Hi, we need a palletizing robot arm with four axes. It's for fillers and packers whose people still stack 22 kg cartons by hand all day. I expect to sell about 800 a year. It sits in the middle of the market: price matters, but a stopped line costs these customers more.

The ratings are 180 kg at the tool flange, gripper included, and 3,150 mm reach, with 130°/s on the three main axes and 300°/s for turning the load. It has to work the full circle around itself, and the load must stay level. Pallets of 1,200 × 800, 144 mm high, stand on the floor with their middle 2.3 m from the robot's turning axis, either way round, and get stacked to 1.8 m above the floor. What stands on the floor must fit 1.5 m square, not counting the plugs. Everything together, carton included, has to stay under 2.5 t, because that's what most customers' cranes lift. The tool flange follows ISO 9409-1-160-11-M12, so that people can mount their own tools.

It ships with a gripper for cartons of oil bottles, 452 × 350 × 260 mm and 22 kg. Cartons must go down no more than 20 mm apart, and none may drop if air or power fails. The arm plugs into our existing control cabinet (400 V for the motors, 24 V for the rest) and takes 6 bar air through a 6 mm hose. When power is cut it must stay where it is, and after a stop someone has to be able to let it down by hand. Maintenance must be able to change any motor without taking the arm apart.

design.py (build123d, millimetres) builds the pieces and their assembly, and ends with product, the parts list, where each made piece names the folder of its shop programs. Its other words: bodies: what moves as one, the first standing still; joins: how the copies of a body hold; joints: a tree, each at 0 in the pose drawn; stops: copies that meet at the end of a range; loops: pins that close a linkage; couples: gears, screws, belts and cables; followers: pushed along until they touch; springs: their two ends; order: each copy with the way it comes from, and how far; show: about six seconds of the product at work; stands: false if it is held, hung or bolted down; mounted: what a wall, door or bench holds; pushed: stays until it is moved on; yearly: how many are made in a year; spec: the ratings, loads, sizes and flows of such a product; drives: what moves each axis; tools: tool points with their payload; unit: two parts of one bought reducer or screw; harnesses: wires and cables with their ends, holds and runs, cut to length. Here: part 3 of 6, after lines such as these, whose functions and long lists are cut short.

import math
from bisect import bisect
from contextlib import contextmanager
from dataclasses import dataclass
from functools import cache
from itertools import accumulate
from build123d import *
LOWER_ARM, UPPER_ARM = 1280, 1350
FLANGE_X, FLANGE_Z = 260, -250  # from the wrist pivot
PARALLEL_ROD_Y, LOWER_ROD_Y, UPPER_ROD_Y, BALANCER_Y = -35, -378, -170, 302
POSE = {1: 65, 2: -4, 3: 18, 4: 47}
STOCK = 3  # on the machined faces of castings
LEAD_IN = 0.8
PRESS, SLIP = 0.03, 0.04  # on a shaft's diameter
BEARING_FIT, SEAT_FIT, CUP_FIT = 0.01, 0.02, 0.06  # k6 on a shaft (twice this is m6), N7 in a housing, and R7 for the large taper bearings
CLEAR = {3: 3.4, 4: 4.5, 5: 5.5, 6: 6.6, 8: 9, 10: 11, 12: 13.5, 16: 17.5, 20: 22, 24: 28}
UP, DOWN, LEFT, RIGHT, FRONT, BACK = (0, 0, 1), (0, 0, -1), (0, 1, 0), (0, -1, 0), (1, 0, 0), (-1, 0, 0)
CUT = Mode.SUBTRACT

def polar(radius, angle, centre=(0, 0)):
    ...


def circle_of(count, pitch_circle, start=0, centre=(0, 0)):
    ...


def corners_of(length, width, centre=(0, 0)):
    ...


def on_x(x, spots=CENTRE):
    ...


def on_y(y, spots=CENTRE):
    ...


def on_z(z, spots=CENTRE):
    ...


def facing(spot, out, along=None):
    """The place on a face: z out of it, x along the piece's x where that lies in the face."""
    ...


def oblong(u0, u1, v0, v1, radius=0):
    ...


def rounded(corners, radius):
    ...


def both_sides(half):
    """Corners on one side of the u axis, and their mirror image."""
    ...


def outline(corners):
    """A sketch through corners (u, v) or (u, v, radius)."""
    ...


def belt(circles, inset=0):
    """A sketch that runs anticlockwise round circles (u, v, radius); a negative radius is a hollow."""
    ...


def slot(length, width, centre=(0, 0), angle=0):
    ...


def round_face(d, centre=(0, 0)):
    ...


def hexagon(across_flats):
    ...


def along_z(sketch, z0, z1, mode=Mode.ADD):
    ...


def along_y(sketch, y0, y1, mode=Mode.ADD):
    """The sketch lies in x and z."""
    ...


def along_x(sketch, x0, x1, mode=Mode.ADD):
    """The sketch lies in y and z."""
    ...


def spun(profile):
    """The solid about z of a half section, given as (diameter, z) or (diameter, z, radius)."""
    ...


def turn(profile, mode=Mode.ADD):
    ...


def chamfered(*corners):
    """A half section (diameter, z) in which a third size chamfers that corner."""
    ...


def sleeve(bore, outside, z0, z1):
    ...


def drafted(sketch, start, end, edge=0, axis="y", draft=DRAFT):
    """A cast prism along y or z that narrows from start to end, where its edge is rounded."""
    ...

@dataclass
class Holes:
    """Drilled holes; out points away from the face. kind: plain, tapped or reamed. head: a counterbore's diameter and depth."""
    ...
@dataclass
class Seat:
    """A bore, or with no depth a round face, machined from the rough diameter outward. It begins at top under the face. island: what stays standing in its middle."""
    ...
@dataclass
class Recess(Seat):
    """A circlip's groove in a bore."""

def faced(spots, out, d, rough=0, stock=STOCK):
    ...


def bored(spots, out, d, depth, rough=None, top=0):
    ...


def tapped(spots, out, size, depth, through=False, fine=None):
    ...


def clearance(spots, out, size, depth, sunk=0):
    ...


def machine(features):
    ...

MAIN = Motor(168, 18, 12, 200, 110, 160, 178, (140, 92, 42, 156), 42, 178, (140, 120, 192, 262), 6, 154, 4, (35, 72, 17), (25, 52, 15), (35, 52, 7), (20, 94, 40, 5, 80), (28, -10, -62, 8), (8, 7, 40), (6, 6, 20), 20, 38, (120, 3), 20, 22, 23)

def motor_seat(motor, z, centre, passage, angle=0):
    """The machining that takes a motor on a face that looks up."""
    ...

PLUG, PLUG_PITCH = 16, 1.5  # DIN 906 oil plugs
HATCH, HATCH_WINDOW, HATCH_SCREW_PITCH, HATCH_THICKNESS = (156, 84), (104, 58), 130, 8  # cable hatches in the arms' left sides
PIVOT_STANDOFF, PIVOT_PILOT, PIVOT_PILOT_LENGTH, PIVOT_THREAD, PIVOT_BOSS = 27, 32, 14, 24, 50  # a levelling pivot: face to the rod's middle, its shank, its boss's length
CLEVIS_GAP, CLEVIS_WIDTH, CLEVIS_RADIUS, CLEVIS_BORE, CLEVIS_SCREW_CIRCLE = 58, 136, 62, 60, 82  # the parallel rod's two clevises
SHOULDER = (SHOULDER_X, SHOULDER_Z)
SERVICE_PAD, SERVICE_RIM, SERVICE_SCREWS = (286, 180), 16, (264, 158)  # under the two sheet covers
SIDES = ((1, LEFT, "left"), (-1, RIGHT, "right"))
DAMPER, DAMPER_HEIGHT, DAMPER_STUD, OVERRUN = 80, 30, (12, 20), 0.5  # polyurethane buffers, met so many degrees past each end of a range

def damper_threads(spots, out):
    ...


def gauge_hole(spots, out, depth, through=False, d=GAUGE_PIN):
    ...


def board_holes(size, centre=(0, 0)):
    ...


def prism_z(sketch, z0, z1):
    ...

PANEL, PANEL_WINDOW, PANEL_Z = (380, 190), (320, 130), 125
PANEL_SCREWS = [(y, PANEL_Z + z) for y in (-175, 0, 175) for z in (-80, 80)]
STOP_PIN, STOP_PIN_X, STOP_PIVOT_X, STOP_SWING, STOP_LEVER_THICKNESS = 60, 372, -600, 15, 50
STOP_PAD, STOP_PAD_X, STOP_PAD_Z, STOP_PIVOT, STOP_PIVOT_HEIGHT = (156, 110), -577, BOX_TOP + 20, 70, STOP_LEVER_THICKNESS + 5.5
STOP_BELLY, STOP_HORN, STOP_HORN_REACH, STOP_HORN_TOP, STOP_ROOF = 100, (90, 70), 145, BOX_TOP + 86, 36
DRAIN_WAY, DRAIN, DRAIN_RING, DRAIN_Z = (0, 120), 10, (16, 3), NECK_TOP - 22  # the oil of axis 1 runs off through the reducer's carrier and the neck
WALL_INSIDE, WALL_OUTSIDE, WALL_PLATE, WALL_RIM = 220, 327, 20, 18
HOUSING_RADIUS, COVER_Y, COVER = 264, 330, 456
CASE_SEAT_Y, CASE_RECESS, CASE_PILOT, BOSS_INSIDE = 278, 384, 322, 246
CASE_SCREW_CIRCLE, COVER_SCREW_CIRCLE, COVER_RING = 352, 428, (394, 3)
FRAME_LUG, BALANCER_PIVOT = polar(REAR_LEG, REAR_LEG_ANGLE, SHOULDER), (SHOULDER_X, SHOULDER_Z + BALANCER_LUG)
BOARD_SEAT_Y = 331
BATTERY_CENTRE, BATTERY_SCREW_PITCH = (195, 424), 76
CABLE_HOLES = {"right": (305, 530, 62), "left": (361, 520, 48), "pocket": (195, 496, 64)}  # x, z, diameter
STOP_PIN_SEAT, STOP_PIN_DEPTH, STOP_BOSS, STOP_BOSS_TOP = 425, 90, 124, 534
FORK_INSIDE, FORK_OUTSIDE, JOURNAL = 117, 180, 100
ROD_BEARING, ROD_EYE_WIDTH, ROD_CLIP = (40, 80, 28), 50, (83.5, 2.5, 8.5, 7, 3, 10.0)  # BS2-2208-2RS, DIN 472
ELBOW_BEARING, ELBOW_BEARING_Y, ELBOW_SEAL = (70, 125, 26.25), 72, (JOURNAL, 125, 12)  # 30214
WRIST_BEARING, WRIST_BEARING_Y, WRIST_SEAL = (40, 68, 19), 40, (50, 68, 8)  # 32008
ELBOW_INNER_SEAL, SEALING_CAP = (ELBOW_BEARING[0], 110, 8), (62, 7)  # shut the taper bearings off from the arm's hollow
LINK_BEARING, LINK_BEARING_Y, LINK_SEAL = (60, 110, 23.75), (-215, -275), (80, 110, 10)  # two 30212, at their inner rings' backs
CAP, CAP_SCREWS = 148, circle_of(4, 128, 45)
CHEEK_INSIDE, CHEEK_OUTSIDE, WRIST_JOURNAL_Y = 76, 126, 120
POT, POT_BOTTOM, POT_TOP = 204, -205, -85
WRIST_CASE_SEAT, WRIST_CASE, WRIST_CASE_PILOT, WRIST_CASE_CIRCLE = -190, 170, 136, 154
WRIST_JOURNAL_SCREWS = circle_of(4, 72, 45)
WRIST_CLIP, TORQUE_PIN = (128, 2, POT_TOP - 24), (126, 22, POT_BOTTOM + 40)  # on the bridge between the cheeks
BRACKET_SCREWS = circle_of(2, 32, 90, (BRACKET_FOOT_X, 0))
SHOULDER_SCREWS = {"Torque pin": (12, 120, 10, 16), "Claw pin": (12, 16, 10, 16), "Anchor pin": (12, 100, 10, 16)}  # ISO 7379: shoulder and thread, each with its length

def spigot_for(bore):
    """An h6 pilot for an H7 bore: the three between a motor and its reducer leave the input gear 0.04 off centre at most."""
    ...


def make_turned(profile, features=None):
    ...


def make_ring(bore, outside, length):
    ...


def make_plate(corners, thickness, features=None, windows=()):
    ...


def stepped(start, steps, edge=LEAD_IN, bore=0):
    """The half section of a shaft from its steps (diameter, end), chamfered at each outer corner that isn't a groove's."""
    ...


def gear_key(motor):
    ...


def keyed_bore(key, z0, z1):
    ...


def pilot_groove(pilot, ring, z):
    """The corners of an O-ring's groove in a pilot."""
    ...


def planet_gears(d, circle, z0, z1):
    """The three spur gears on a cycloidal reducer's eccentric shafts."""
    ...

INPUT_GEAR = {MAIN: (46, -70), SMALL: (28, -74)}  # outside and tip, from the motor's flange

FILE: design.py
@cache
def make_input_gear(motor):
    (outside, tip), (_, shoulder, shaft_tip, screw) = INPUT_GEAR[motor], motor.shaft_end
    with BuildPart() as gear:
        turn(chamfered((CLEAR[screw], tip), (outside, tip, 2), (outside, shoulder, LEAD_IN), (CLEAR[screw], shoulder)))
        keyed_bore(gear_key(motor), shaft_tip - 1, shoulder)
    return gear.part


TOOL_FLANGE, TOOL_FLANGE_THICKNESS, TOOL_PILOT, TOOL_RECESS = 200, 24, 100, 15  # ISO 9409-1-160-11-M12
TOOL_HOLES = circle_of(12, 160)
TOOL_DOWEL, TOOL_THREADS, TOOL_SCREWS = TOOL_HOLES[:1], TOOL_HOLES[1:], TOOL_HOLES[1::2]  # this gripper takes every other thread
WRIST_OUTPUT_Z, WRIST_OUTPUT_PILOT, WRIST_CASE_FLANGE = FLANGE_Z + TOOL_FLANGE_THICKNESS, 50, 20
WRIST_OUTPUT_SCREWS, WRIST_OUTPUT_DOWEL = circle_of(8, 78, 22.5), [(39, 0)]

WRIST_CASE_RING, WRIST_CASE_RING_Z = (131, 3), WRIST_CASE_SEAT + 26
WRIST_CASE_FEATURES = {"screw holes": clearance(on_z(WRIST_CASE_SEAT - WRIST_CASE_FLANGE, circle_of(12, WRIST_CASE_CIRCLE, 15)), DOWN, 8, WRIST_CASE_FLANGE)}
WRIST_CARRIER_FEATURES = {"screws": tapped(on_z(WRIST_OUTPUT_Z, WRIST_OUTPUT_SCREWS), DOWN, 10, 20), "dowel": Holes(on_z(WRIST_OUTPUT_Z, WRIST_OUTPUT_DOWEL), DOWN, 8, 12),
                          "drain plug": tapped(on_z(WRIST_OUTPUT_Z + 6), DOWN, PLUG, 12, fine=PLUG_PITCH), "drain": Holes(on_z(WRIST_OUTPUT_Z), DOWN, DRAIN, 56, through=True)}
DRAIN_ACCESS = 22  # through the tool flange, to the drain plug of axis 4
TOOL_FLANGE_PROFILE = chamfered((DRAIN_ACCESS, TOOL_RECESS), (TOOL_PILOT, TOOL_RECESS), (TOOL_PILOT, 0, LEAD_IN), (TOOL_FLANGE, 0, 1.5), (TOOL_FLANGE, TOOL_FLANGE_THICKNESS, 1.5),
                                (WRIST_OUTPUT_PILOT - SLIP, TOOL_FLANGE_THICKNESS), (WRIST_OUTPUT_PILOT - SLIP, TOOL_FLANGE_THICKNESS + 5, LEAD_IN), (DRAIN_ACCESS, TOOL_FLANGE_THICKNESS + 5))
TOOL_FLANGE_FEATURES = {"tool screws": tapped(on_z(0, TOOL_THREADS), DOWN, 12, TOOL_FLANGE_THICKNESS, True), "tool dowel": Holes(on_z(0, TOOL_DOWEL), DOWN, 12, 15, "reamed"),
                        "screw holes": clearance(on_z(TOOL_RECESS, WRIST_OUTPUT_SCREWS), DOWN, 10, TOOL_FLANGE_THICKNESS - TOOL_RECESS),
                        "dowel hole": Holes(on_z(TOOL_RECESS, WRIST_OUTPUT_DOWEL), DOWN, 8, TOOL_FLANGE_THICKNESS - TOOL_RECESS, "reamed", True),
                        "gauge hole": gauge_hole([(TOOL_FLANGE / 2, 0, TOOL_FLANGE_THICKNESS / 2)], FRONT, 8, d=6)}


def make_wrist_reducer_case():
    low, pilot = WRIST_CASE_SEAT - WRIST_CASE_FLANGE, spigot_for(WRIST_CASE_PILOT)
    return make_turned(chamfered((112.2, low), (WRIST_CASE, low, 1), (WRIST_CASE, WRIST_CASE_SEAT, 1), (pilot, WRIST_CASE_SEAT), *pilot_groove(pilot, WRIST_CASE_RING, WRIST_CASE_RING_Z),
                                 (pilot, -158, 1), (112.2, -158), (112.2, -170), (124.2, -170), (124.2, -198), (112.2, -198)), WRIST_CASE_FEATURES)


def make_wrist_reducer_carrier():
    z = WRIST_OUTPUT_Z
    with BuildPart() as carrier:
        turn(chamfered((0, z + 6), (WRIST_OUTPUT_PILOT, z + 6), (WRIST_OUTPUT_PILOT, z, LEAD_IN), (112, z, 1), (112, -197.9), (124, -197.9), (124, -170.1), (112, -170.1), (112, -158), (32, -158), (32, -172), (0, -172)))
        planet_gears(44, 74, -158, -150)
        machine(WRIST_CARRIER_FEATURES)
    return carrier.part


def make_tool_flange():
    return make_turned(TOOL_FLANGE_PROFILE, TOOL_FLANGE_FEATURES)


COVER_RIM, COVER_PAD, COVER_SPIGOT = 14, 25, 7
COVER_PLUGS = [polar(165, 102), polar(165, -102)]
COVER_FEATURES = {
    "spigot": Seat(on_z(-COVER_SPIGOT), DOWN, COVER + 10, COVER_SPIGOT, fit=True, island=spigot_for(CASE_RECESS)),
    "motor pad": faced(on_z(COVER_PAD), UP, 240, 60),
    **motor_seat(MAIN, COVER_PAD, (0, 0), 60),
    "screw seats": faced(on_z(COVER_RIM - 2, circle_of(12, COVER_SCREW_CIRCLE, 15)), UP, 20, stock=2),
    "screw holes": clearance(on_z(COVER_RIM - 2, circle_of(12, COVER_SCREW_CIRCLE, 15)), UP, 8, COVER_RIM - 2),
    "oil plugs": tapped(on_z(COVER_RIM + 3, COVER_PLUGS), UP, PLUG, COVER_RIM + 3 + COVER_SPIGOT, True, PLUG_PITCH)}
COVER_CASTING = [(64, -COVER_SPIGOT), (CASE_RECESS + 5, -COVER_SPIGOT), (CASE_RECESS + 6, -STOCK), (COVER, -STOCK), (COVER - 1, COVER_RIM, 3), (400, COVER_RIM, 6), (388, COVER_RIM + 3, 6),
                 (236, COVER_RIM + 3, 3), (234, COVER_PAD + STOCK), (66, COVER_PAD + STOCK), (63, -STOCK)]


@cache
def make_gearbox_cover():
    return make_turned(COVER_CASTING, COVER_FEATURES)


# ---------------------------------------------------------------- axis 1 stop
# The lever meets the pin 105 under its seat. The pin stays straight up to 68 kN, against 27 kN from the drive. In an overrun at full speed and reach (9 kJ)
# buffer and brake take 2 kJ; the pin takes the rest, bending 28 degrees at 115 to 160 kN, and pin and buffer are renewed. At 160 kN the lever works at
# 200 MPa through its buffers' threads, a horn at 150 and the pivot at 70
STOP_PIN_LENGTH, STOP_LEVER_LENGTH, STOP_WIDTH = 197, 262, 50
STOP_PIN_PROFILE = stepped(-STOP_PIN_LENGTH, [(STOP_PIN - 2 * SLIP, STOP_PIN_DEPTH)], 1)
STOP_PIN_FEATURES = {"end thread": tapped(on_z(STOP_PIN_DEPTH), UP, 10, 20)}


def make_stop_pin():
    return make_turned(STOP_PIN_PROFILE, STOP_PIN_FEATURES)


STOP_LEVER_OUTLINE = both_sides([(STOP_LEVER_LENGTH, STOP_WIDTH / 2, 4), (200, STOP_WIDTH / 2, 20), (STOP_HORN_REACH + DAMPER / 2 + 3, STOP_BELLY / 2, 4), (-STOP_BELLY / 2 - 5, STOP_BELLY / 2, 45)])
STOP_LEVER_FEATURES = {"pivot": bored(on_z(STOP_LEVER_THICKNESS), UP, STOP_PIVOT, STOP_LEVER_THICKNESS + 1),
                       **{f"{name} damper": damper_threads([(STOP_HORN_REACH, side * STOP_BELLY / 2, STOP_LEVER_THICKNESS / 2)], out) for side, out, name in SIDES}}


def make_stop_lever():
    """It swings aside between two horns, so that axis 1 has a whole turn."""
    return make_plate(STOP_LEVER_OUTLINE, STOP_LEVER_THICKNESS, STOP_LEVER_FEATURES)


# ---------------------------------------------------------------- pivots
PIVOT_BEARING, PIVOT_CLIP, PIVOT_NUT, PIVOT_HEXAGON = (30, 62, 25), (65, 2, 7.3, 5.5, 2.5, 8.1), (30, 45, 7), 41  # BS2-2206-2RS, DIN 472, KM6
EYE, EYE_WIDTH, EYE_NECK, ROD_TUBE, PIVOT_COLLAR = 86, 48, 90, (40, 4), -16
EYE_BACK, THRUST_PLAY = 22, 0.25  # an acetal washer between each eye's back and its boss keeps the rod from rolling on its spherical bearings
THRUST_WASHER, RING_EDGE = (48, 76), 0.5
THRUST_WASHER_PROFILE = stepped(-PIVOT_STANDOFF, [(THRUST_WASHER[1], -EYE_BACK - THRUST_PLAY)], RING_EDGE, bore=THRUST_WASHER[0])
PIVOT_SHANK = (PIVOT_THREAD, -PIVOT_STANDOFF - 44, -PIVOT_STANDOFF - PIVOT_PILOT_LENGTH - 5)
PIVOT_PROFILE = stepped(PIVOT_SHANK[1], [(PIVOT_THREAD, PIVOT_SHANK[2]), (20, -PIVOT_STANDOFF - PIVOT_PILOT_LENGTH), (PIVOT_PILOT - SLIP, -PIVOT_STANDOFF),
                                               (47.4, PIVOT_COLLAR), (36, -PIVOT_BEARING[2] / 2), (PIVOT_BEARING[0] + BEARING_FIT, PIVOT_BEARING[2] / 2 - 3), (27.7, PIVOT_BEARING[2] / 2),
                                               (PIVOT_NUT[0], PIVOT_BEARING[2] / 2 + PIVOT_NUT[2] + 1.5)])
EYE_FEATURES = {"face": faced(on_z(EYE_WIDTH / 2), UP, EYE + 2, 50), "bearing seat": bored(on_z(EYE_WIDTH / 2), UP, PIVOT_BEARING[1] - SEAT_FIT, (EYE_WIDTH + PIVOT_BEARING[2]) / 2, 52),
                "circlip groove": Recess(on_z(PIVOT_BEARING[2] / 2), UP, PIVOT_CLIP[0], 0, PIVOT_BEARING[1], -PIVOT_CLIP[1] - 0.15),
                "back": faced(on_z(-EYE_BACK), DOWN, EYE + 2, 50, EYE_WIDTH / 2 - EYE_BACK)}
BALANCER_EYE_FEATURES = {**EYE_FEATURES, "neck face": faced([(EYE_NECK - STOCK, 0, 0)], FRONT, 46), "rod thread": tapped([(EYE_NECK - STOCK, 0, 0)], FRONT, 24, 34)}


@cache
def make_pivot_pin():
    with BuildPart() as pin:
        turn(PIVOT_PROFILE)
        along_z(hexagon(PIVOT_HEXAGON), -80, 30, Mode.INTERSECT)
    return pin.part


@cache
def eye_casting(spigot):
    neck = [(ROD_TUBE[0], EYE_NECK), (31.4, EYE_NECK), (31, EYE_NECK + 22, 3), (0, EYE_NECK + 22.5)] if spigot else [(ROD_TUBE[0], EYE_NECK - 0.6), (0, EYE_NECK)]
    with BuildPart() as eye:
        turn([(0, -EYE_WIDTH / 2), (EYE - 2, -EYE_WIDTH / 2, 4), (EYE, 0), (EYE - 2, EYE_WIDTH / 2 + STOCK), (0, EYE_WIDTH / 2 + STOCK)])
        add(facing((0, 0, 0), FRONT) * spun([(0, 30), (42, 30), *neck]))
        turn([(0, -28), (56, -28), (53, 0), (56, 28), (0, 28)], CUT)
    return eye.part


@cache
def make_rod_eye():
    with BuildPart() as eye:
        add(eye_casting(True))
        machine(EYE_FEATURES)
    return eye.part


def make_balancer_eye():
    with BuildPart() as eye:
        add(eye_casting(False))
        machine(BALANCER_EYE_FEATURES)
    return eye.part


@cache
def make_thrust_washer():
    return make_turned(THRUST_WASHER_PROFILE)


def make_rod_tube(centres):
    return make_ring(ROD_TUBE[0] - 2 * ROD_TUBE[1], ROD_TUBE[0], centres - 2 * EYE_NECK)


@cache
def make_sealing_cap():
    d, width = SEALING_CAP
    return make_turned(chamfered((d - 5, -width), (d, -width, 0.6), (d, 0, 0.6), (0, 0), (0, -2), (d - 5, -2)))


PIN_STUB = 32
ROD_PIN_PROFILE = stepped(-42, [(PIN_STUB - SLIP, -ROD_BEARING[2] / 2 + 0.5), (ROD_BEARING[0], ROD_BEARING[2] / 2), (47, ROD_BEARING[2] / 2 + 3), (CLEVIS_BORE - 0.02, CLEVIS_WIDTH / 2), (100, CLEVIS_WIDTH / 2 + 8)])
ROD_PIN_FEATURES = {"screw holes": clearance(on_z(CLEVIS_WIDTH / 2 + 8, circle_of(3, CLEVIS_SCREW_CIRCLE)), UP, 8, 8), "end thread": tapped(on_z(-42), DOWN, 12, 22)}
SLEEVE_SEAT, SLEEVE_FLOOR, SLEEVE_COUNTERBORE = -55, -43, 22
PIN_SLEEVE_PROFILE = chamfered((SLEEVE_COUNTERBORE, -67), (CLEVIS_BORE - SLIP, -67, LEAD_IN), (CLEVIS_BORE - SLIP, -ROD_BEARING[2] / 2, 6.5), (PIN_STUB, -ROD_BEARING[2] / 2, LEAD_IN),
                               (PIN_STUB, SLEEVE_FLOOR), (CLEAR[12], SLEEVE_FLOOR), (CLEAR[12], SLEEVE_SEAT), (SLEEVE_COUNTERBORE, SLEEVE_SEAT))


@cache
def make_rod_pin():
    return make_turned(ROD_PIN_PROFILE, ROD_PIN_FEATURES)


@cache
def make_pin_sleeve():
    return make_turned(PIN_SLEEVE_PROFILE)


BALANCER_BEARING, FORK_NUT, END_NUT, TIE_ROD = (60, 110, 34), (JOURNAL, 130, 18), (60, 80, 11), (20, 680)  # BS2-2212-2RS, KM20, KM12
NUT_PITCH, JOURNAL_BORE = {PIVOT_NUT: 1.5, END_NUT: 2, FORK_NUT: 2}, 22
TIE_ROD_PROFILE, TIE_ROD_THREAD = stepped(-TIE_ROD[1], [(TIE_ROD[0], 0)], 1.5), 45  # only its ends are threaded
SADDLE, SADDLE_WIDTH = 64, 112  # a smooth drum on the tie rod fills the hub's gap, and the harness bends over it
SADDLE_TIE, SADDLE_BRIDGE, SADDLE_GROOVE = (20, -20), 19, (44, 5)  # y and lean of the harness's tie, which goes through a bridge between two grooves
SADDLE_GROOVES = [SADDLE_TIE[0] - SADDLE_BRIDGE / 2 - SADDLE_GROOVE[1], SADDLE_TIE[0] + SADDLE_BRIDGE / 2]
SADDLE_PROFILE = chamfered(*both_sides([(SADDLE, SADDLE_WIDTH / 2, 2), (TIE_ROD[0] - 2 * PRESS, SADDLE_WIDTH / 2, 1)]),
                           *(corner for z in SADDLE_GROOVES for corner in sleeve(SADDLE, SADDLE_GROOVE[0], z, z + SADDLE_GROOVE[1])))
SADDLE_FEATURES = {"tie hole": Holes([(SADDLE_GROOVE[0] / 2 + 3.5, 0, SADDLE_WIDTH / 2)], UP, 6, SADDLE_WIDTH / 2 - SADDLE_TIE[0] + SADDLE_BRIDGE / 2 + 1)}
JOURNAL_SEATS = {"right": (-LINK_BEARING_Y[0], -LINK_BEARING_Y[1]), "left": (BALANCER_Y - BALANCER_BEARING[2] / 2, BALANCER_Y + BALANCER_BEARING[2] / 2)}
JOURNAL_NECK, JOURNAL_NECK_LENGTH = 72, {"right": 2, "left": 11}  # the balancer's guide ring runs on the left neck, whose step shuts it in


def journal_end(side):
    return JOURNAL_SEATS[side][1] + END_NUT[2] + 2


def journal_profile(side):
    """An elbow journal, measured out from the middle of the fork."""
    seat_from, seat_to = JOURNAL_SEATS[side]
    return stepped(ELBOW_BEARING_Y - ELBOW_INNER_SEAL[2] - 2, [(ELBOW_BEARING[0] + 2 * BEARING_FIT, ELBOW_BEARING_Y + ELBOW_BEARING[2]), (JOURNAL + PRESS, FORK_OUTSIDE - 4), (JOURNAL - 3, FORK_OUTSIDE), (FORK_NUT[0], FORK_OUTSIDE + FORK_NUT[2] + 1),
                                         (LINK_SEAL[0], seat_from - JOURNAL_NECK_LENGTH[side]), (JOURNAL_NECK, seat_from), (LINK_BEARING[0] + 2 * BEARING_FIT, seat_to - 4), (END_NUT[0] - 3, seat_to), (END_NUT[0], journal_end(side))], bore=JOURNAL_BORE)


def make_elbow_journal(side):
    return make_turned(journal_profile(side))


def make_tie_rod():
    return make_turned(TIE_ROD_PROFILE)


def make_cable_saddle():
    return make_turned(SADDLE_PROFILE, SADDLE_FEATURES)


# Acetal rings, pressed into the parallel rod's eyes and the balancer's head, run on the pins and keep rod and barrel from rolling on their spherical bearings
ROD_RING, HEAD_RING = (CLEVIS_BORE, ROD_BEARING[1], 8), (JOURNAL_NECK, BALANCER_BEARING[1], 6)  # pin, seat, width
RING_PRESS, RING_PLAY = 0.2, 0.5  # on the diameter; pressing takes up half of the play


def guide_ring_profile(pin, seat, width):
    return chamfered(*((*corner, RING_EDGE) for corner in sleeve(pin + RING_PLAY, seat + RING_PRESS, -width, 0)))


@cache
def make_guide_ring(ring):
    return make_turned(guide_ring_profile(*ring))


CAP_HEIGHT, CAP_FLOOR = 36, 5
CAP_PROFILE = chamfered((100, -14), (LINK_BEARING[1] - 0.2, -14, LEAD_IN), (LINK_BEARING[1] - 0.2, 0), (CAP, 0, 0.5), (CAP, CAP_HEIGHT, 3), (0, CAP_HEIGHT), (0, CAP_HEIGHT - CAP_FLOOR), (100, CAP_HEIGHT - CAP_FLOOR))
CAP_FEATURES = {"screw holes": clearance(on_z(CAP_HEIGHT, CAP_SCREWS), UP, 6, CAP_HEIGHT, sunk=7)}


@cache
def make_elbow_cap():
    return make_turned(CAP_PROFILE, CAP_FEATURES)


WRIST_SHIM = (40, 50, 1)  # DIN 988, chosen at assembly to preload the two bearings
WRIST_JOURNAL_PROFILE = stepped(WRIST_BEARING_Y + 1, [(WRIST_BEARING[0] + 2 * BEARING_FIT, WRIST_BEARING_Y + WRIST_BEARING[2] + WRIST_SHIM[2]), (WRIST_SEAL[0] - 0.02, WRIST_JOURNAL_Y), (92, WRIST_JOURNAL_Y + 14)])
WRIST_JOURNAL_FEATURES = {"screw holes": clearance(on_z(WRIST_JOURNAL_Y + 14, WRIST_JOURNAL_SCREWS), UP, 8, 14, sunk=8)}


@cache
def make_wrist_journal():
    return make_turned(WRIST_JOURNAL_PROFILE, WRIST_JOURNAL_FEATURES)


# ---------------------------------------------------------------- balancer, from its upper eye downward
BARREL, BARREL_WALL, BARREL_TOP, BARREL_BOTTOM, BARREL_THREAD = 210, 5, -100, -765, (202, 2, 23)
SPRING_SEAT, PISTON_ROD, PISTON_HEIGHT, PISTON_THICKNESS = BARREL_BOTTOM + 18, 30, 828, 16  # the piston's height is over the lower eye
PISTON_HUB, PISTON_NUT_SEAT, PISTON_WELL = PISTON_HEIGHT - 30, PISTON_HEIGHT - 12, 46
GUIDE_BUSH, GROUND_ROD = (PISTON_ROD + 0.01, 38, 40), PISTON_ROD - 0.08  # the bush's bore once it is pressed in; the rod before its chrome, which leaves 0.06 of play
# The springs are wound right and left, shot-peened and preset. Together 23 N/mm: 5.6 kN upright, and 13.3 kN or 4200 N m at the lower arm's full lean.
# They work from 350 MPa to 650 on a pallet, and to 850 at full lean, where they have swollen to 194.5 and 152. The barrel is closed in a press.
SPRINGS = {"outer": dict(wire=17, outer=192, active_coils=11.5, free_length=860), "inner": dict(wire=13.5, outer=150, active_coils=14.5, free_length=850)}
SPRING_PILOT, SPRING_STEP = 156, 5  # on end and piston, a step centres the outer spring clear of the barrel, and seats the inner one
SPRING_LIFT = {"outer": 0, "inner": SPRING_STEP}
SPRING_GUIDE, GUIDE_WALL, GUIDE_LENGTH, GUIDE_SEAT, GUIDE_SPIGOT = 120, 4, 205, 113, 14  # a greased tube guides the inner spring
JACK, JACK_PITCH = 12, 170  # to hang or take off the balancer, two screws M12 x 50 replace the head's plugs and push the piston out until its pins are free


def balancer_length(lean):
    return math.dist(polar(LOWER_ARM, 90 - lean, SHOULDER), BALANCER_PIVOT)


BALANCER_LENGTH = balancer_length(POSE[2])
BALANCER_LEAN = math.degrees(math.asin(LOWER_ARM * math.sin(math.radians(POSE[2])) / BALANCER_LENGTH))
SPRING_LENGTH = PISTON_HEIGHT - BALANCER_LENGTH - SPRING_SEAT
HEAD_FACE, HEAD_BACK = BALANCER_BEARING[2] / 2 + 14, -27
BALANCER_HEAD_FEATURES = {"cap face": faced(on_y(HEAD_FACE), LEFT, CAP + 4, 94), "bearing seat": bored(on_y(HEAD_FACE), LEFT, BALANCER_BEARING[1] - SEAT_FIT, HEAD_FACE + BALANCER_BEARING[2] / 2, 96),
                          "cap screws": tapped(on_y(HEAD_FACE, CAP_SCREWS), LEFT, 6, 14), "spigot": Seat(on_z(BARREL_TOP - 11), DOWN, BARREL + 30, 11, island=BARREL - 2 * BARREL_WALL - 0.2),
                          "jack threads": tapped(on_z(BARREL_TOP - 11, circle_of(2, JACK_PITCH)), DOWN, JACK, 25, True),
                          "guide ring seat": bored(on_y(HEAD_BACK), RIGHT, *HEAD_RING[1:], 96)}
BARREL_PROFILE = [(BARREL_THREAD[0], BARREL_BOTTOM), (BARREL, BARREL_BOTTOM), (BARREL, BARREL_TOP), (BARREL - 2 * BARREL_WALL, BARREL_TOP),
                  (BARREL - 2 * BARREL_WALL, BARREL_BOTTOM + BARREL_THREAD[2]), (BARREL_THREAD[0], BARREL_BOTTOM + BARREL_THREAD[2])]
GUIDE_FOOT = SPRING_SEAT + SPRING_STEP
BARREL_END_PROFILE = stepped(BARREL_BOTTOM - 12, [(BARREL, BARREL_BOTTOM), (BARREL_THREAD[0] - 3, BARREL_BOTTOM + 4), (BARREL_THREAD[0], SPRING_SEAT), (SPRING_PILOT, GUIDE_FOOT),
                                                  (GUIDE_SEAT + 3 * PRESS, GUIDE_FOOT + GUIDE_SPIGOT)], bore=GUIDE_BUSH[1])
GUIDE_PROFILE = chamfered((GUIDE_SEAT, 0), (SPRING_GUIDE, 0), (SPRING_GUIDE, GUIDE_LENGTH, 2.5), (SPRING_GUIDE - 2 * GUIDE_WALL, GUIDE_LENGTH),
                          (SPRING_GUIDE - 2 * GUIDE_WALL, GUIDE_SPIGOT + 2), (GUIDE_SEAT, GUIDE_SPIGOT + 2))
BARREL_END_FEATURES = {"spanner holes": Holes(on_z(BARREL_BOTTOM - 12, circle_of(2, 120)), DOWN, 10, 12), "breather": Holes([(0, 27, BARREL_BOTTOM - 12)], DOWN, 5, 50, through=True)}
PISTON, PISTON_TOP = BARREL - 2 * BARREL_WALL - 1.2, PISTON_HEIGHT + PISTON_THICKNESS  # it runs in grease, and air passes round it
PISTON_PROFILE = chamfered((20.1, PISTON_HUB), (72, PISTON_HUB, 1.5), (72, PISTON_HEIGHT - 16), (SPRING_GUIDE, PISTON_HEIGHT - 16, 1.5), (SPRING_GUIDE, PISTON_HEIGHT - SPRING_STEP),
                           (SPRING_PILOT, PISTON_HEIGHT - SPRING_STEP, LEAD_IN), (SPRING_PILOT, PISTON_HEIGHT), (PISTON, PISTON_HEIGHT, 1.5), (PISTON, PISTON_TOP, 1.5),
                           (PISTON_WELL, PISTON_TOP, LEAD_IN), (PISTON_WELL, PISTON_NUT_SEAT), (20.1, PISTON_NUT_SEAT))
PISTON_ROD_THREADS = [(24, EYE_NECK - STOCK - 29, EYE_NECK - STOCK - 5), (20, PISTON_NUT_SEAT + 28, PISTON_NUT_SEAT - 2)]
PISTON_ROD_PROFILE = stepped(PISTON_ROD_THREADS[0][1], [(24, PISTON_ROD_THREADS[0][2]), (20, EYE_NECK - STOCK), (GROUND_ROD, PISTON_HUB), (20, PISTON_ROD_THREADS[1][1])])


@cache
def balancer_head_casting():
    with BuildPart() as head:
        add([drafted(round_face(CAP), 0, HEAD_FACE + STOCK), drafted(round_face(CAP), 0, HEAD_BACK, 5)])
        turn([(0, -58), (44, -58), (50, BARREL_TOP + 20, 6), (BARREL, BARREL_TOP + 10, 6), (BARREL, BARREL_TOP - 12), (0, BARREL_TOP - 12)])
        along_x(outline([(-BARREL, BARREL_TOP - 7), (0, BARREL_TOP - 11), (BARREL, BARREL_TOP - 7), (BARREL, CAP), (-BARREL, CAP)]), -BARREL, BARREL, Mode.INTERSECT)
        add([drafted(round_face(101), y, 0, draft=2) for y in (-35, 35)], mode=CUT)
    return head.part


def make_balancer_head():
    with BuildPart() as head:
        add(balancer_head_casting())
        machine(BALANCER_HEAD_FEATURES)
    return head.part


def make_balancer_barrel():
    return make_turned(BARREL_PROFILE)


def make_balancer_end():
    return make_turned(BARREL_END_PROFILE, BARREL_END_FEATURES)


def make_spring_guide():
    return make_turned(GUIDE_PROFILE)


def make_balancer_piston():
    return make_turned(PISTON_PROFILE)


def make_balancer_rod():
    return make_turned(PISTON_ROD_PROFILE)


def make_balancer_spring(which):
    return make_ring(SPRINGS[which]["outer"] - 2 * SPRINGS[which]["wire"], SPRINGS[which]["outer"], SPRING_LENGTH - 2 * SPRING_LIFT[which])


@cache
def make_jack_plug():
    """ISO 4026, its mouth on z = 0."""
    with BuildPart() as plug:
        turn(chamfered((0, -JACK), (JACK, -JACK, 0.6), (JACK, 0), (0, 0)))
        along_z(hexagon(JACK / 2), -4.7, 0, CUT)
    return plug.part


SHEET, PANEL_SHEET, BRACKET_SHEET, GASKET, BOARD, BOARD_CORNER, BOARD_POST = 3, 4, 5, 2, 1.6, 2, 30
POWER_INLET, POWER_INLET_CUT_OUT, POWER_INLET_SCREWS = (-70, 0), (112, 36), (130, 32)  # size 24B
ROUND_INLETS = {"signal": (30, 0, 20), "tool": (80, 0, 16), "air": (125, 0, 16)}  # along the panel, up, thread
PANEL_FEATURES = {"inlet screws": tapped(on_z(PANEL_SHEET, corners_of(*POWER_INLET_SCREWS, POWER_INLET)), UP, 4, PANEL_SHEET, True)}
PANEL_HOLES = [(y, z - PANEL_Z) for y, z in PANEL_SCREWS]
SERVICE_COVER, SERVICE_HOLES = [size - 4 for size in SERVICE_PAD], corners_of(*SERVICE_SCREWS)
PANEL_OUTLINE, PANEL_OPENING = rounded(corners_of(*PANEL), 12), rounded(corners_of(*PANEL_WINDOW), 14)
SERVICE_OUTLINE, SERVICE_OPENING = rounded(corners_of(*SERVICE_COVER), 12), rounded(corners_of(*(size - 2 * SERVICE_RIM for size in SERVICE_PAD)), 14)
BUTTON, BUTTON_TAIL, BUTTON_SPOTS = 16, 26, [(24 * k - 28, -61) for k in range(4)]  # the brakes' release buttons lie flush, so that nothing presses them by chance
EARTH_BAR, EARTH_TERMINALS = (80, 14, 10), (-32, -22, -12, 12, 22, 32)
HATCH_POST = (0, -16)
HATCH_FEATURES = {"post thread": tapped(on_z(HATCH_THICKNESS, [HATCH_POST]), UP, 6, HATCH_THICKNESS, True)}


def screw_holes(spots, size=6):
    return [round_face(CLEAR[size], spot) for spot in spots]


def make_connector_plate():
    cut_outs = [outline(rounded(corners_of(*POWER_INLET_CUT_OUT, POWER_INLET), 2)), *(round_face(d + 0.3, (u, v)) for u, v, d in ROUND_INLETS.values())]
    return make_plate(PANEL_OUTLINE, PANEL_SHEET, PANEL_FEATURES, cut_outs + screw_holes(PANEL_HOLES))


def make_connector_gasket():
    return make_plate(PANEL_OUTLINE, GASKET, None, [outline(PANEL_OPENING), *screw_holes(PANEL_HOLES)])


def make_service_cover():
    return make_plate(SERVICE_OUTLINE, SHEET, None, screw_holes(SERVICE_HOLES))


def make_button_cover():
    return make_plate(SERVICE_OUTLINE, SHEET, None, screw_holes(SERVICE_HOLES) + [round_face(BUTTON + 0.3, spot) for spot in BUTTON_SPOTS])


@cache
def make_release_button():
    return make_turned(chamfered((0, -BUTTON_TAIL), (BUTTON - 2, -BUTTON_TAIL), (BUTTON - 2, -15), (BUTTON, -15), (BUTTON, 0), (19, 0), (19, 2, 0.8), (12.4, 2), (12.4, 0), (12, 0), (12, 1.8), (0, 1.8)))


def make_earth_bar():
    _, width, height = EARTH_BAR
    with BuildPart() as bar:
        Box(*EARTH_BAR, align=(Align.CENTER, Align.CENTER, Align.MIN))
        add([prism_z(round_face(6, (x, 0)), height, height + 3) for x in EARTH_TERMINALS])
        machine({"screw hole": clearance(on_z(height), UP, 6, height), "terminals": Holes([(x, width / 2, height / 2) for x in EARTH_TERMINALS], LEFT, 5, 10)})
    return bar.part


@cache
def make_service_gasket():
    return make_plate(SERVICE_OUTLINE, GASKET, None, [outline(SERVICE_OPENING), *screw_holes(SERVICE_HOLES)])


BOOT_BORE, BOOT_LENGTH, BOOT_NECK = 22, 54, 10


def grommet_rim(hole, wall):
    """The outside of a grommet that snaps into a drafted hole, the wall's face on z = 0."""
    return [(hole - 4, -wall - 4), (hole + 2, -wall - 1), (hole + 2, -wall), (hole - 3, -wall), (hole, 0), (hole + 6, 0), (hole + 6, 3, 2), (hole - 10, 3, 3)]


def make_grommet(hole):
    return make_turned([(hole - 10, -WALL_PLATE - 4, 2), *grommet_rim(hole, WALL_PLATE)])


def make_cable_boot():
    """It closes the boards' pocket round the harness."""
    hole, neck = CABLE_HOLES["pocket"][2], BOOT_NECK - BOOT_LENGTH
    return make_turned([(hole - 10, neck), (BOOT_BORE, neck), (BOOT_BORE, -BOOT_LENGTH), (hole - 4, -BOOT_LENGTH, 8), *grommet_rim(hole, WALL_PLATE - 1)])


@cache
def make_hatch():
    with BuildPart() as hatch:
        with BuildSketch():
            SlotOverall(*HATCH)
            with GridLocations(HATCH_SCREW_PITCH, 0, 2, 1):
                Circle(CLEAR[6] / 2, mode=CUT)
        extrude(amount=HATCH_THICKNESS)
        machine(HATCH_FEATURES)
    return hatch.part


def make_power_inlet():
    """A bulkhead housing of size 24B with its frame of modules."""
    with BuildPart() as inlet:
        along_z(outline(rounded(corners_of(140, 43), 4)), 0, 4)
        along_z(outline(rounded(corners_of(120, 42), 5)), 4, 29)
        along_z(outline(rounded(corners_of(110, 34), 3)), -14, 0)
        along_z(outline(rounded(corners_of(112, 35), 3)), 14, 29, CUT)
        machine({"screw holes": clearance(on_z(4, corners_of(*POWER_INLET_SCREWS)), UP, 4, 4)})
    return inlet.part


def make_air_inlet():
    with BuildPart() as union:
        turn([(0, -16), (16, -16), (16, 0), (15, 0), (15, 20), (0, 20)])
        along_z(hexagon(19), 0, 6)
        along_z(round_face(6), -16, 20, CUT)
    return union.part


def make_board(size):
    return make_plate(rounded(corners_of(*size), BOARD_CORNER), BOARD, None, [round_face(4.3, spot) for spot in board_holes(size)])


BATTERY, STRAP, STRAP_WIDTH, STRAP_LENGTH = (54, 30, 23), 1, 16, 90
BATTERY_Z = WALL_OUTSIDE - 1 - BOARD_SEAT_Y  # the pocket's floor, from the strap's seats
STRAP_SPAN, STRAP_RISE = BATTERY[0] + 2, BATTERY[2] + BATTERY_Z
STRAP_FEATURES = {"screw holes": clearance(on_z(STRAP, circle_of(2, BATTERY_SCREW_PITCH)), UP, 4, STRAP)}


def make_battery():
    with BuildPart() as battery:
        Box(*BATTERY, align=(Align.CENTER, Align.CENTER, Align.MIN))
        fillet(battery.edges().filter_by(Axis.Y), 3)
    return battery.part


def make_battery_strap():
    a, t = STRAP_SPAN / 2, STRAP
    half = [(a, STRAP_RISE, t), (a, 0, 2 * t), (STRAP_LENGTH / 2, 0), (STRAP_LENGTH / 2, t), (a + t, t, t), (a + t, STRAP_RISE + t, 2 * t)]
    with BuildPart() as strap:
        along_y(outline(half + [(-c[0], *c[1:]) for c in half[::-1]]), -STRAP_WIDTH / 2, STRAP_WIDTH / 2)
        machine(STRAP_FEATURES)
    return strap.part


BRACKET_X, BRACKET_TOE, BRACKET_STEM, BRACKET_BEND = 360, 328, 68, 8  # the web's back, the foot's end, the stem's width, the bends' radius
BRACKET_HEAD, BRACKET_WIDTH, BRACKET_FRONT, BRACKET_CORNER = (36, 210), 100, 452, 16
BRACKET_CLIPS, BRACKET_CLIP_TURNS = {"left": (400, 190), "right": (420, 70)}, {"left": -40, "right": 50}
BRACKET_FOOT_HOLES = clearance(on_z(POT_TOP, BRACKET_SCREWS), DOWN, 6, BRACKET_SHEET)


def make_hose_bracket():
    t, r, x, half = BRACKET_SHEET, BRACKET_BEND, BRACKET_X, BRACKET_WIDTH / 2
    with BuildPart() as bracket:
        along_z(outline(both_sides([(x + t, half - t, r), (BRACKET_FRONT, half - t), (BRACKET_FRONT, half), (x, half, t + r)])), *BRACKET_HEAD)
        fillet(bracket.edges().filter_by(Axis.Y).group_by(Axis.X)[-1], BRACKET_CORNER)
        along_y(outline([(BRACKET_TOE, POT_TOP), (x + t, POT_TOP, t + r), (x + t, BRACKET_HEAD[0]), (x, BRACKET_HEAD[0]), (x, POT_TOP + t, r), (BRACKET_TOE, POT_TOP + t)]), -BRACKET_STEM / 2, BRACKET_STEM / 2)
        machine({"foot": BRACKET_FOOT_HOLES, **{name: clearance(on_y(side * half, [BRACKET_CLIPS[name]]), out, 6, t) for side, out, name in SIDES}})
    return bracket.part


# ---------------------------------------------------------------- gripper, from the tool flange's face
UNION, UNION_RING, UNION_LENGTH = 190, 224, 68

UNION_PORTS = {"tool": (-124, -20, -29), "air": (-143, -20, -29)}
UNION_OUTLETS = {"tool": (98, -28, -57), "air": (98, -8, -57)}
ADAPTER, ADAPTER_THICKNESS = (240, 400), 15
BEAM, BEAM_Y, BEAM_FROM, BEAM_TO, BEAM_CAP = (40, 80), 180, -355, 310, 4
BEAM_TOP = -UNION_LENGTH - ADAPTER_THICKNESS
BEAM_MIDDLE, BEAM_BOTTOM = BEAM_TOP - BEAM[1] / 2, BEAM_TOP - BEAM[1]
BEAM_OUTLINE = [(way * y, way * z) for way in (1, -1) for y, z in [(18, -40), (20, -38), *((y, groove + z) for groove in (-20, 20) for y, z in ((20, -4), (14, -4), (14, 4), (20, 4))), (20, 38), (18, 40)]]
BEAM_HOLLOW, BEAM_END_SCREWS = (30, 22), [(0, 19), (0, -19)]
ADAPTER_SCREWS_X, VALVE_SCREWS_X, RAIL_SCREWS_X = (-95, 0, 95), (212, 278), (-320, -260, -200, -140)
CARTON, CARTON_BOTTOM, PAD = (452, 350, 260), -595, (300, 230, 4)
PAD_Z, PAD_OUTLINE = CARTON_BOTTOM + CARTON[2] / 2, rounded(corners_of(*PAD[:2]), 10)
# The fixed jaw is bare below the carton's top, and goes next to the cartons that are down already: with its pad it leaves 16 between them.
# The moving jaw carries the claw, and both open toward the layer's free side. Beside the carton neither jaw is as wide as it.
PLATE, MOVING_JAW, JAW_WIDTH, MOVING_JAW_X = 12, 20, 340, -270
FIXED_JAW_X, JAW_BACK = MOVING_JAW_X + CARTON[0] + 2 * PAD[2], MOVING_JAW_X - MOVING_JAW
HANGER, HANGER_Y, HANGER_BOTTOM = (100, 15), BEAM_Y + BEAM[0] / 2, CARTON_BOTTOM + CARTON[2] + 20  # on each beam's outer side, for the fixed jaw
HANGER_BOLTS, HANGER_SCREWS_Z = corners_of(60, 62, (FIXED_JAW_X - 45, 0)), (BEAM_BOTTOM - 20, HANGER_BOTTOM + 18)
CARRIAGE_X, JAW_OPENING, CLAMP_STROKE, CLAMP_EXTENSION = -220, 70, 80, 200
SLIDE_TOP, SLIDE_PLATE, CARRIAGE_HOLES = BEAM_BOTTOM - 30, 15, (50, 32)
SLIDE_BOTTOM = SLIDE_TOP - SLIDE_PLATE
GUSSET, GUSSET_Y, GUSSET_SCREWS = (104, 110, 15), 115, (32, 80)
CLAMP_BODY, CLAMP_SPARE = 106 + CLAMP_STROKE, CLAMP_STROKE - JAW_OPENING  # ISO 15552, bore 50; it pulls the jaw shut
LUG_X = BEAM_TO - CLAMP_BODY - 37 - CLAMP_EXTENSION - CLAMP_SPARE  # the piston rod's shoulder
LUG = (20, 60, 95)
LUG_SCREWS = circle_of(2, 38, 90, (LUG_X - LUG[0] / 2, 0))
CARRIAGE_SCREWS = [spot for y in (BEAM_Y, -BEAM_Y) for spot in corners_of(*CARRIAGE_HOLES, (CARRIAGE_X, y))]
# The claw hangs from a high pivot and swings out sideways: shut it lies 18 under the carton, on its way 22, and open it stands 19 above the carton's bottom.
# At 6 bar its cylinder holds it shut with 47 N m, against 23 from the whole carton on its tips and 5 from its own mass at full swing.
# At 300 mm/s it brings 0.7 J to the cylinder's air cushions, which take 2 J
CLAW_PIVOT, CLAW_SHAFT, CLAW_LEVER, CLAW_STROKE, CLAW_PLATE = (JAW_BACK - 22, -245), 16, 80, 60, 10
CLAW_SWING = 2 * math.degrees(math.asin(CLAW_STROKE / 2 / CLAW_LEVER))
CLAW_PIN = polar(CLAW_LEVER, 180 + CLAW_SWING / 2, CLAW_PIVOT)
CLAW_CYLINDER_LENGTH, CLAW_BLOCK, CLAW_BLOCK_Y, CLAW_EYE, CLAW_TANG = 262, (40, 60, 20), 150, 16, 20
CLAW_ANCHOR = (CLAW_PIN[0], CLAW_PIN[1] - CLAW_CYLINDER_LENGTH)
ANCHOR_BLOCK, ANCHOR_SPACER, BLOCK_SCREW_PITCH = (112, 60, 20), (12.2, 20, 20), 40
ANCHOR_Y = CLAW_TANG / 2 + ANCHOR_SPACER[2] + ANCHOR_BLOCK[2] / 2
BLOCKS_AT = [(side * y, z) for y, z in ((CLAW_BLOCK_Y, CLAW_PIVOT[1]), (ANCHOR_Y, CLAW_ANCHOR[1])) for side in (1, -1)]
JAW_CLIP = (-84, -300)
BEAM_ENDS = [(y, BEAM_MIDDLE + z) for y in (BEAM_Y, -BEAM_Y) for _, z in BEAM_END_SCREWS]
CLAMP_SCREWS = corners_of(46.5, 46.5, (0, BEAM_MIDDLE))
ADAPTER_FEATURES = {"flange screws": clearance(on_z(0, TOOL_SCREWS), DOWN, 12, ADAPTER_THICKNESS),
                    "beam screws": clearance(on_z(ADAPTER_THICKNESS, [(x, y) for y in (BEAM_Y, -BEAM_Y) for x in ADAPTER_SCREWS_X]), UP, 8, ADAPTER_THICKNESS)}
BEAM_FEATURES = {"adapter screws": tapped([(x, 0, BEAM[1] / 2) for x in ADAPTER_SCREWS_X], UP, 8, 18), "valve screws": tapped([(x, 0, BEAM[1] / 2) for x in VALVE_SCREWS_X], UP, 5, 12),
                 "clip screw": tapped([(-200, 0, BEAM[1] / 2)], UP, 6, 12), "rail screws": tapped([(x, 0, -BEAM[1] / 2) for x in RAIL_SCREWS_X], DOWN, 5, 13),
                 "hanger bolts": clearance(on_y(BEAM[0] / 2, HANGER_BOLTS), LEFT, 8, BEAM[0]), "end screws": tapped(on_x(BEAM_TO, BEAM_END_SCREWS), FRONT, 8, 22)}
HANGER_FEATURES = {"bolts": clearance(on_z(HANGER[1], [(x, BEAM_MIDDLE + z) for x, z in HANGER_BOLTS]), UP, 8, HANGER[1]),
                   "jaw screws": tapped([(FIXED_JAW_X, z, HANGER[1] / 2) for z in HANGER_SCREWS_Z], FRONT, 8, 20)}
FIXED_JAW_FEATURES = {"hanger screws": clearance(on_z(PLATE, [(side * (HANGER_Y + HANGER[1] / 2), z) for side in (1, -1) for z in HANGER_SCREWS_Z]), UP, 8, PLATE)}
END_PLATE_FEATURES = {"screws": clearance(on_z(PLATE, BEAM_ENDS + CLAMP_SCREWS), UP, 8, PLATE)}
SLIDE_FEATURES = {"carriage screws": clearance(on_z(0, CARRIAGE_SCREWS), DOWN, 5, SLIDE_PLATE), "lug screws": clearance(on_z(0, LUG_SCREWS), DOWN, 8, SLIDE_PLATE),
                  "gusset screws": clearance(on_z(SLIDE_PLATE, [(MOVING_JAW_X + x, y) for y in (GUSSET_Y, -GUSSET_Y) for x in GUSSET_SCREWS]), UP, 8, SLIDE_PLATE)}
MOVING_JAW_FEATURES = {"gusset screws": clearance(on_z(0, [(y, SLIDE_BOTTOM - z) for y in (GUSSET_Y, -GUSSET_Y) for z in GUSSET_SCREWS]), DOWN, 8, MOVING_JAW),
                       "block screws": tapped(on_z(0, [spot for block in BLOCKS_AT for spot in circle_of(2, BLOCK_SCREW_PITCH, 90, block)]), DOWN, 6, 14),
                       "clip post": tapped(on_z(0, [JAW_CLIP]), DOWN, 6, 14)}
GUSSET_FEATURES = {"slide screws": tapped([(x, 0, GUSSET[2] / 2) for x in GUSSET_SCREWS], LEFT, 8, 20), "jaw screws": tapped([(0, -z, GUSSET[2] / 2) for z in GUSSET_SCREWS], BACK, 8, 20)}
LUG_FEATURES = {"rod hole": clearance([(LUG[0] / 2, 0, BEAM_MIDDLE - SLIDE_TOP)], FRONT, 16, LUG[0]), "screws": tapped([(0, y, 0) for _, y in LUG_SCREWS], DOWN, 8, 20)}


def block_features(size, pivot_x, bore):
    """A block on the moving jaw's back, which is its x = 0."""
    return {"pivot": Holes([(pivot_x - JAW_BACK, size[2] / 2, 0)], LEFT, bore, size[2], "reamed", True),
            "screw holes": clearance(on_x(-size[0], circle_of(2, BLOCK_SCREW_PITCH, 90)), BACK, 6, size[0], sunk=7 + (size[0] - CLAW_BLOCK[0]))}


CLAW_BUSH = (CLAW_SHAFT + 0.06, 20, CLAW_BLOCK[2])
CLAW_BLOCK_FEATURES = block_features(CLAW_BLOCK, CLAW_PIVOT[0], CLAW_BUSH[1])
ANCHOR_BLOCK_FEATURES = block_features(ANCHOR_BLOCK, CLAW_ANCHOR[0], SHOULDER_SCREWS["Anchor pin"][0])
CLAW_LEVER_FEATURES = {"pin thread": tapped([(CLAW_LEVER, 0, CLAW_PLATE)], UP, SHOULDER_SCREWS["Claw pin"][2], CLAW_PLATE, True)}
CLAW_SHAFT_LENGTH, FINGER_Y = 2 * CLAW_BLOCK_Y + CLAW_BLOCK[2], CLAW_BLOCK_Y - (CLAW_BLOCK[2] + CLAW_PLATE) / 2 - 0.3


def make_union_rotor():
    with BuildPart() as rotor:
        turn(chamfered((0, -UNION_LENGTH - 4), (59.6, -UNION_LENGTH - 4, 1), (59.6, -UNION_LENGTH), (UNION, -UNION_LENGTH, 1), (UNION, -46.1), (UNION - 8, -46.1), (UNION - 8, -11.9), (UNION, -11.9), (UNION, 0, 1),
                       (TOOL_PILOT - SLIP, 0), (TOOL_PILOT - SLIP, 4, 0.5), (0, 4)))
        along_x(outline(oblong(-38, 2, -66, -48, 2)), 84, UNION_OUTLETS["air"][0])
        machine({"screw holes": clearance(on_z(0, TOOL_SCREWS), UP, 12, UNION_LENGTH), "dowel": Holes(on_z(0, TOOL_DOWEL), UP, 12, 16)})
    return rotor.part


def make_union_stator():
    with BuildPart() as stator:
        along_z(outline(oblong(-153, -100, UNION_PORTS["air"][1], 8, 3)), -44, -14)
        along_z(outline(oblong(-153, -100, 0, 40, 8)), -30, -14)
        turn(chamfered((UNION - 7.8, -46), (UNION_RING, -46, 2), (UNION_RING, -12, 2), (UNION - 7.8, -12)))
        along_z(slot(18, 12.05, (TORQUE_PIN[0] - FLANGE_X, TORQUE_PIN[1])), -30, -14, CUT)
    return stator.part


def make_adapter_plate():
    return make_plate(rounded(corners_of(*ADAPTER), 10), ADAPTER_THICKNESS, ADAPTER_FEATURES, [round_face(60)])


@cache
def make_gripper_beam():
    with BuildPart() as beam:
        along_x(outline(BEAM_OUTLINE) - outline(corners_of(*BEAM_HOLLOW)), BEAM_FROM, BEAM_TO)
        machine(BEAM_FEATURES)
    return beam.part


@cache
def make_beam_cap():
    with BuildPart() as cap:
        along_x(outline(rounded(corners_of(*BEAM), 3)), BEAM_FROM - BEAM_CAP, BEAM_FROM)
        along_x(outline(corners_of(*(size + 2 * PRESS for size in BEAM_HOLLOW))), BEAM_FROM, BEAM_FROM + 10)
        chamfer(cap.faces().sort_by(Axis.X)[-1].edges(), LEAD_IN)
    return cap.part


@cache
def make_jaw_hanger():
    back = FIXED_JAW_X - HANGER[0]
    return make_plate([(FIXED_JAW_X, BEAM_TOP, 4), (back, BEAM_TOP, 4), (back, BEAM_BOTTOM - 90, 20), (back + 50, HANGER_BOTTOM, 8), (FIXED_JAW_X, HANGER_BOTTOM)], HANGER[1], HANGER_FEATURES)


def make_fixed_jaw():
    wide = HANGER_Y + HANGER[1] + 3
    half = [(PAD[0] / 2, CARTON_BOTTOM + 10, 8), (PAD[0] / 2, HANGER_BOTTOM, 16), (wide, HANGER_BOTTOM, 4), (wide, BEAM_BOTTOM - 1, 4)]
    return make_plate(half + [(-y, *rest) for y, *rest in half[::-1]], PLATE, FIXED_JAW_FEATURES)


def make_end_plate():
    return make_plate(oblong(-HANGER_Y, HANGER_Y, BEAM_BOTTOM, BEAM_TOP, 4), PLATE, END_PLATE_FEATURES, [round_face(40.4, (0, BEAM_MIDDLE))])


def make_slide_plate():
    return make_plate(both_sides([(LUG_X + 5, 208, 6), (JAW_BACK, 208, 6)]), SLIDE_PLATE, SLIDE_FEATURES)


def make_moving_jaw():
    return make_plate(oblong(-JAW_WIDTH / 2, JAW_WIDTH / 2, CARTON_BOTTOM + 10, SLIDE_BOTTOM, 8), MOVING_JAW, MOVING_JAW_FEATURES)


@cache
def make_gusset():
    length, height, thickness = GUSSET
    return make_plate([(0, 0), (length, 0), (length, -30, 4), (30, -height, 4), (0, -height)], thickness, GUSSET_FEATURES)


@cache
def make_jaw_pad():
    return make_plate(PAD_OUTLINE, PAD[2])


def make_drive_lug():
    return make_plate(corners_of(*LUG[:2]), LUG[2], LUG_FEATURES)


def make_block(size, features):
    with BuildPart() as block:
        Box(size[0], size[2], size[1], align=(Align.MAX, Align.CENTER, Align.CENTER))
        machine(features)
    return block.part


@cache
def make_claw_block():
    return make_block(CLAW_BLOCK, CLAW_BLOCK_FEATURES)


@cache
def make_anchor_block():
    return make_block(ANCHOR_BLOCK, ANCHOR_BLOCK_FEATURES)


@cache
def make_claw_finger():
    top = CARTON_BOTTOM - CLAW_PIVOT[1]
    return make_plate([(18, 18, 17), (-18, 18, 17), (-6, top - 18, 16), (108, top - 6, 2), (108, top, 2), (18, top, 3)], CLAW_PLATE, None, [round_face(CLAW_SHAFT + 0.2)])


def make_claw_lever():
    with BuildPart() as lever:
        along_z(belt([(0, 0, 18), (CLAW_LEVER, 0, 13)]) - round_face(CLAW_SHAFT + 0.2), 0, CLAW_PLATE)
        machine(CLAW_LEVER_FEATURES)
    return lever.part


def make_claw_shaft():
    return make_turned(sleeve(0, CLAW_SHAFT, -CLAW_SHAFT_LENGTH / 2, CLAW_SHAFT_LENGTH / 2))


RAIL_SECTION = [(way * y, z) for way in (1, -1) for y, z in [(10, 0), (10, 7), (7.3, 9.5), (7.3, 12), (10, 14.5), (10, 17.5)][::way]]
GUIDE_RAIL_FEATURES = {"screw holes": Holes([(x, 0, 17.5) for x in RAIL_SCREWS_X], UP, 6, 17.5, through=True, head=(9.5, 8.5))}
CARRIAGE_FEATURES = {"screws": tapped(on_z(30, corners_of(*CARRIAGE_HOLES)), UP, 5, 6)}


@cache
def make_guide_rail():
    with BuildPart() as rail:
        along_x(outline(RAIL_SECTION), RAIL_SCREWS_X[0] - 30, RAIL_SCREWS_X[-1] + 30)
        machine(GUIDE_RAIL_FEATURES)
    return rail.part


@cache
def make_guide_carriage():
    with BuildPart() as carriage:
        along_x(outline(oblong(-22, 22, 4.6, 30, 1)), -32.6, 32.6)
        along_x(outline(oblong(-21, 21, 5, 29, 2)), -46.1, 46.1)
        along_x(outline([(y + math.copysign(0.03, y), z + 0.5 * (z > 17)) for y, z in RAIL_SECTION]), -50, 50, CUT)
        machine(CARRIAGE_FEATURES)
    return carriage.part


def push_in_fittings(spots, out):
    add([facing(spot, out) * spun([(0, -20), (12, -20), (12, 0), (6, 0), (6, -8), (0, -8)]) for spot in spots])


CLAMP_PORTS = [(x, -50, 0) for x in (BEAM_TO - 16, BEAM_TO - CLAMP_BODY + 16)]
CLAMP_SWITCH = (BEAM_TO - 70, 0, 33)  # where its lead leaves
CLAMP_FEATURES = {"screws": tapped(on_x(BEAM_TO, corners_of(46.5, 46.5)), FRONT, 8, 20)}


def make_clamp_cylinder():
    front = BEAM_TO - CLAMP_BODY
    with BuildPart() as cylinder:
        along_x(outline(rounded(corners_of(60, 60), 12)), front, BEAM_TO)
        for x in (front, BEAM_TO - 33):
            along_x(outline(rounded(corners_of(65, 65), 6)), x, x + 33)
        along_x(round_face(40), front - 27, BEAM_TO + 4)
        push_in_fittings(CLAMP_PORTS, RIGHT)
        along_x(outline(oblong(-4, 4, 29, 36, 1)), CLAMP_SWITCH[0] - CLAMP_STROKE, CLAMP_SWITCH[0])
        along_x(round_face(50), BEAM_TO - 38 - 30 - CLAMP_STROKE, BEAM_TO - 38, CUT)
        along_x(round_face(20.06), front - 27, BEAM_TO - 40, CUT)
        machine(CLAMP_FEATURES)
    return cylinder.part


def make_clamp_piston():
    """From the rod's shoulder; the thread points to +z."""
    back = LUG_X - (BEAM_TO - 38 - CLAMP_SPARE)
    return make_turned(stepped(back, [(49.9, back + 30), (20, 0), (16, 32)], 0.5))


CLAW_BORE, CLAW_ROD, CLAW_PISTON, CLAW_CAP, CLAW_FLOOR = 40, 16, 24, 30, 50  # the floor of its bore is so far from the rear pivot
CLAW_ROOF, CLAW_THREAD, CLAW_SHANK = CLAW_FLOOR + CLAW_PISTON + CLAW_STROKE, (12, 1.25, 24), 50  # the rod's thread, and its eye's shank
CLAW_ROD_TIP = CLAW_CYLINDER_LENGTH - CLAW_SHANK + 16
CLAW_PORTS, CLAW_SWITCH = [(0, -43, CLAW_ROOF + 12), (0, -43, CLAW_FLOOR - 12)], (0, -28, (CLAW_FLOOR + CLAW_ROOF) / 2)
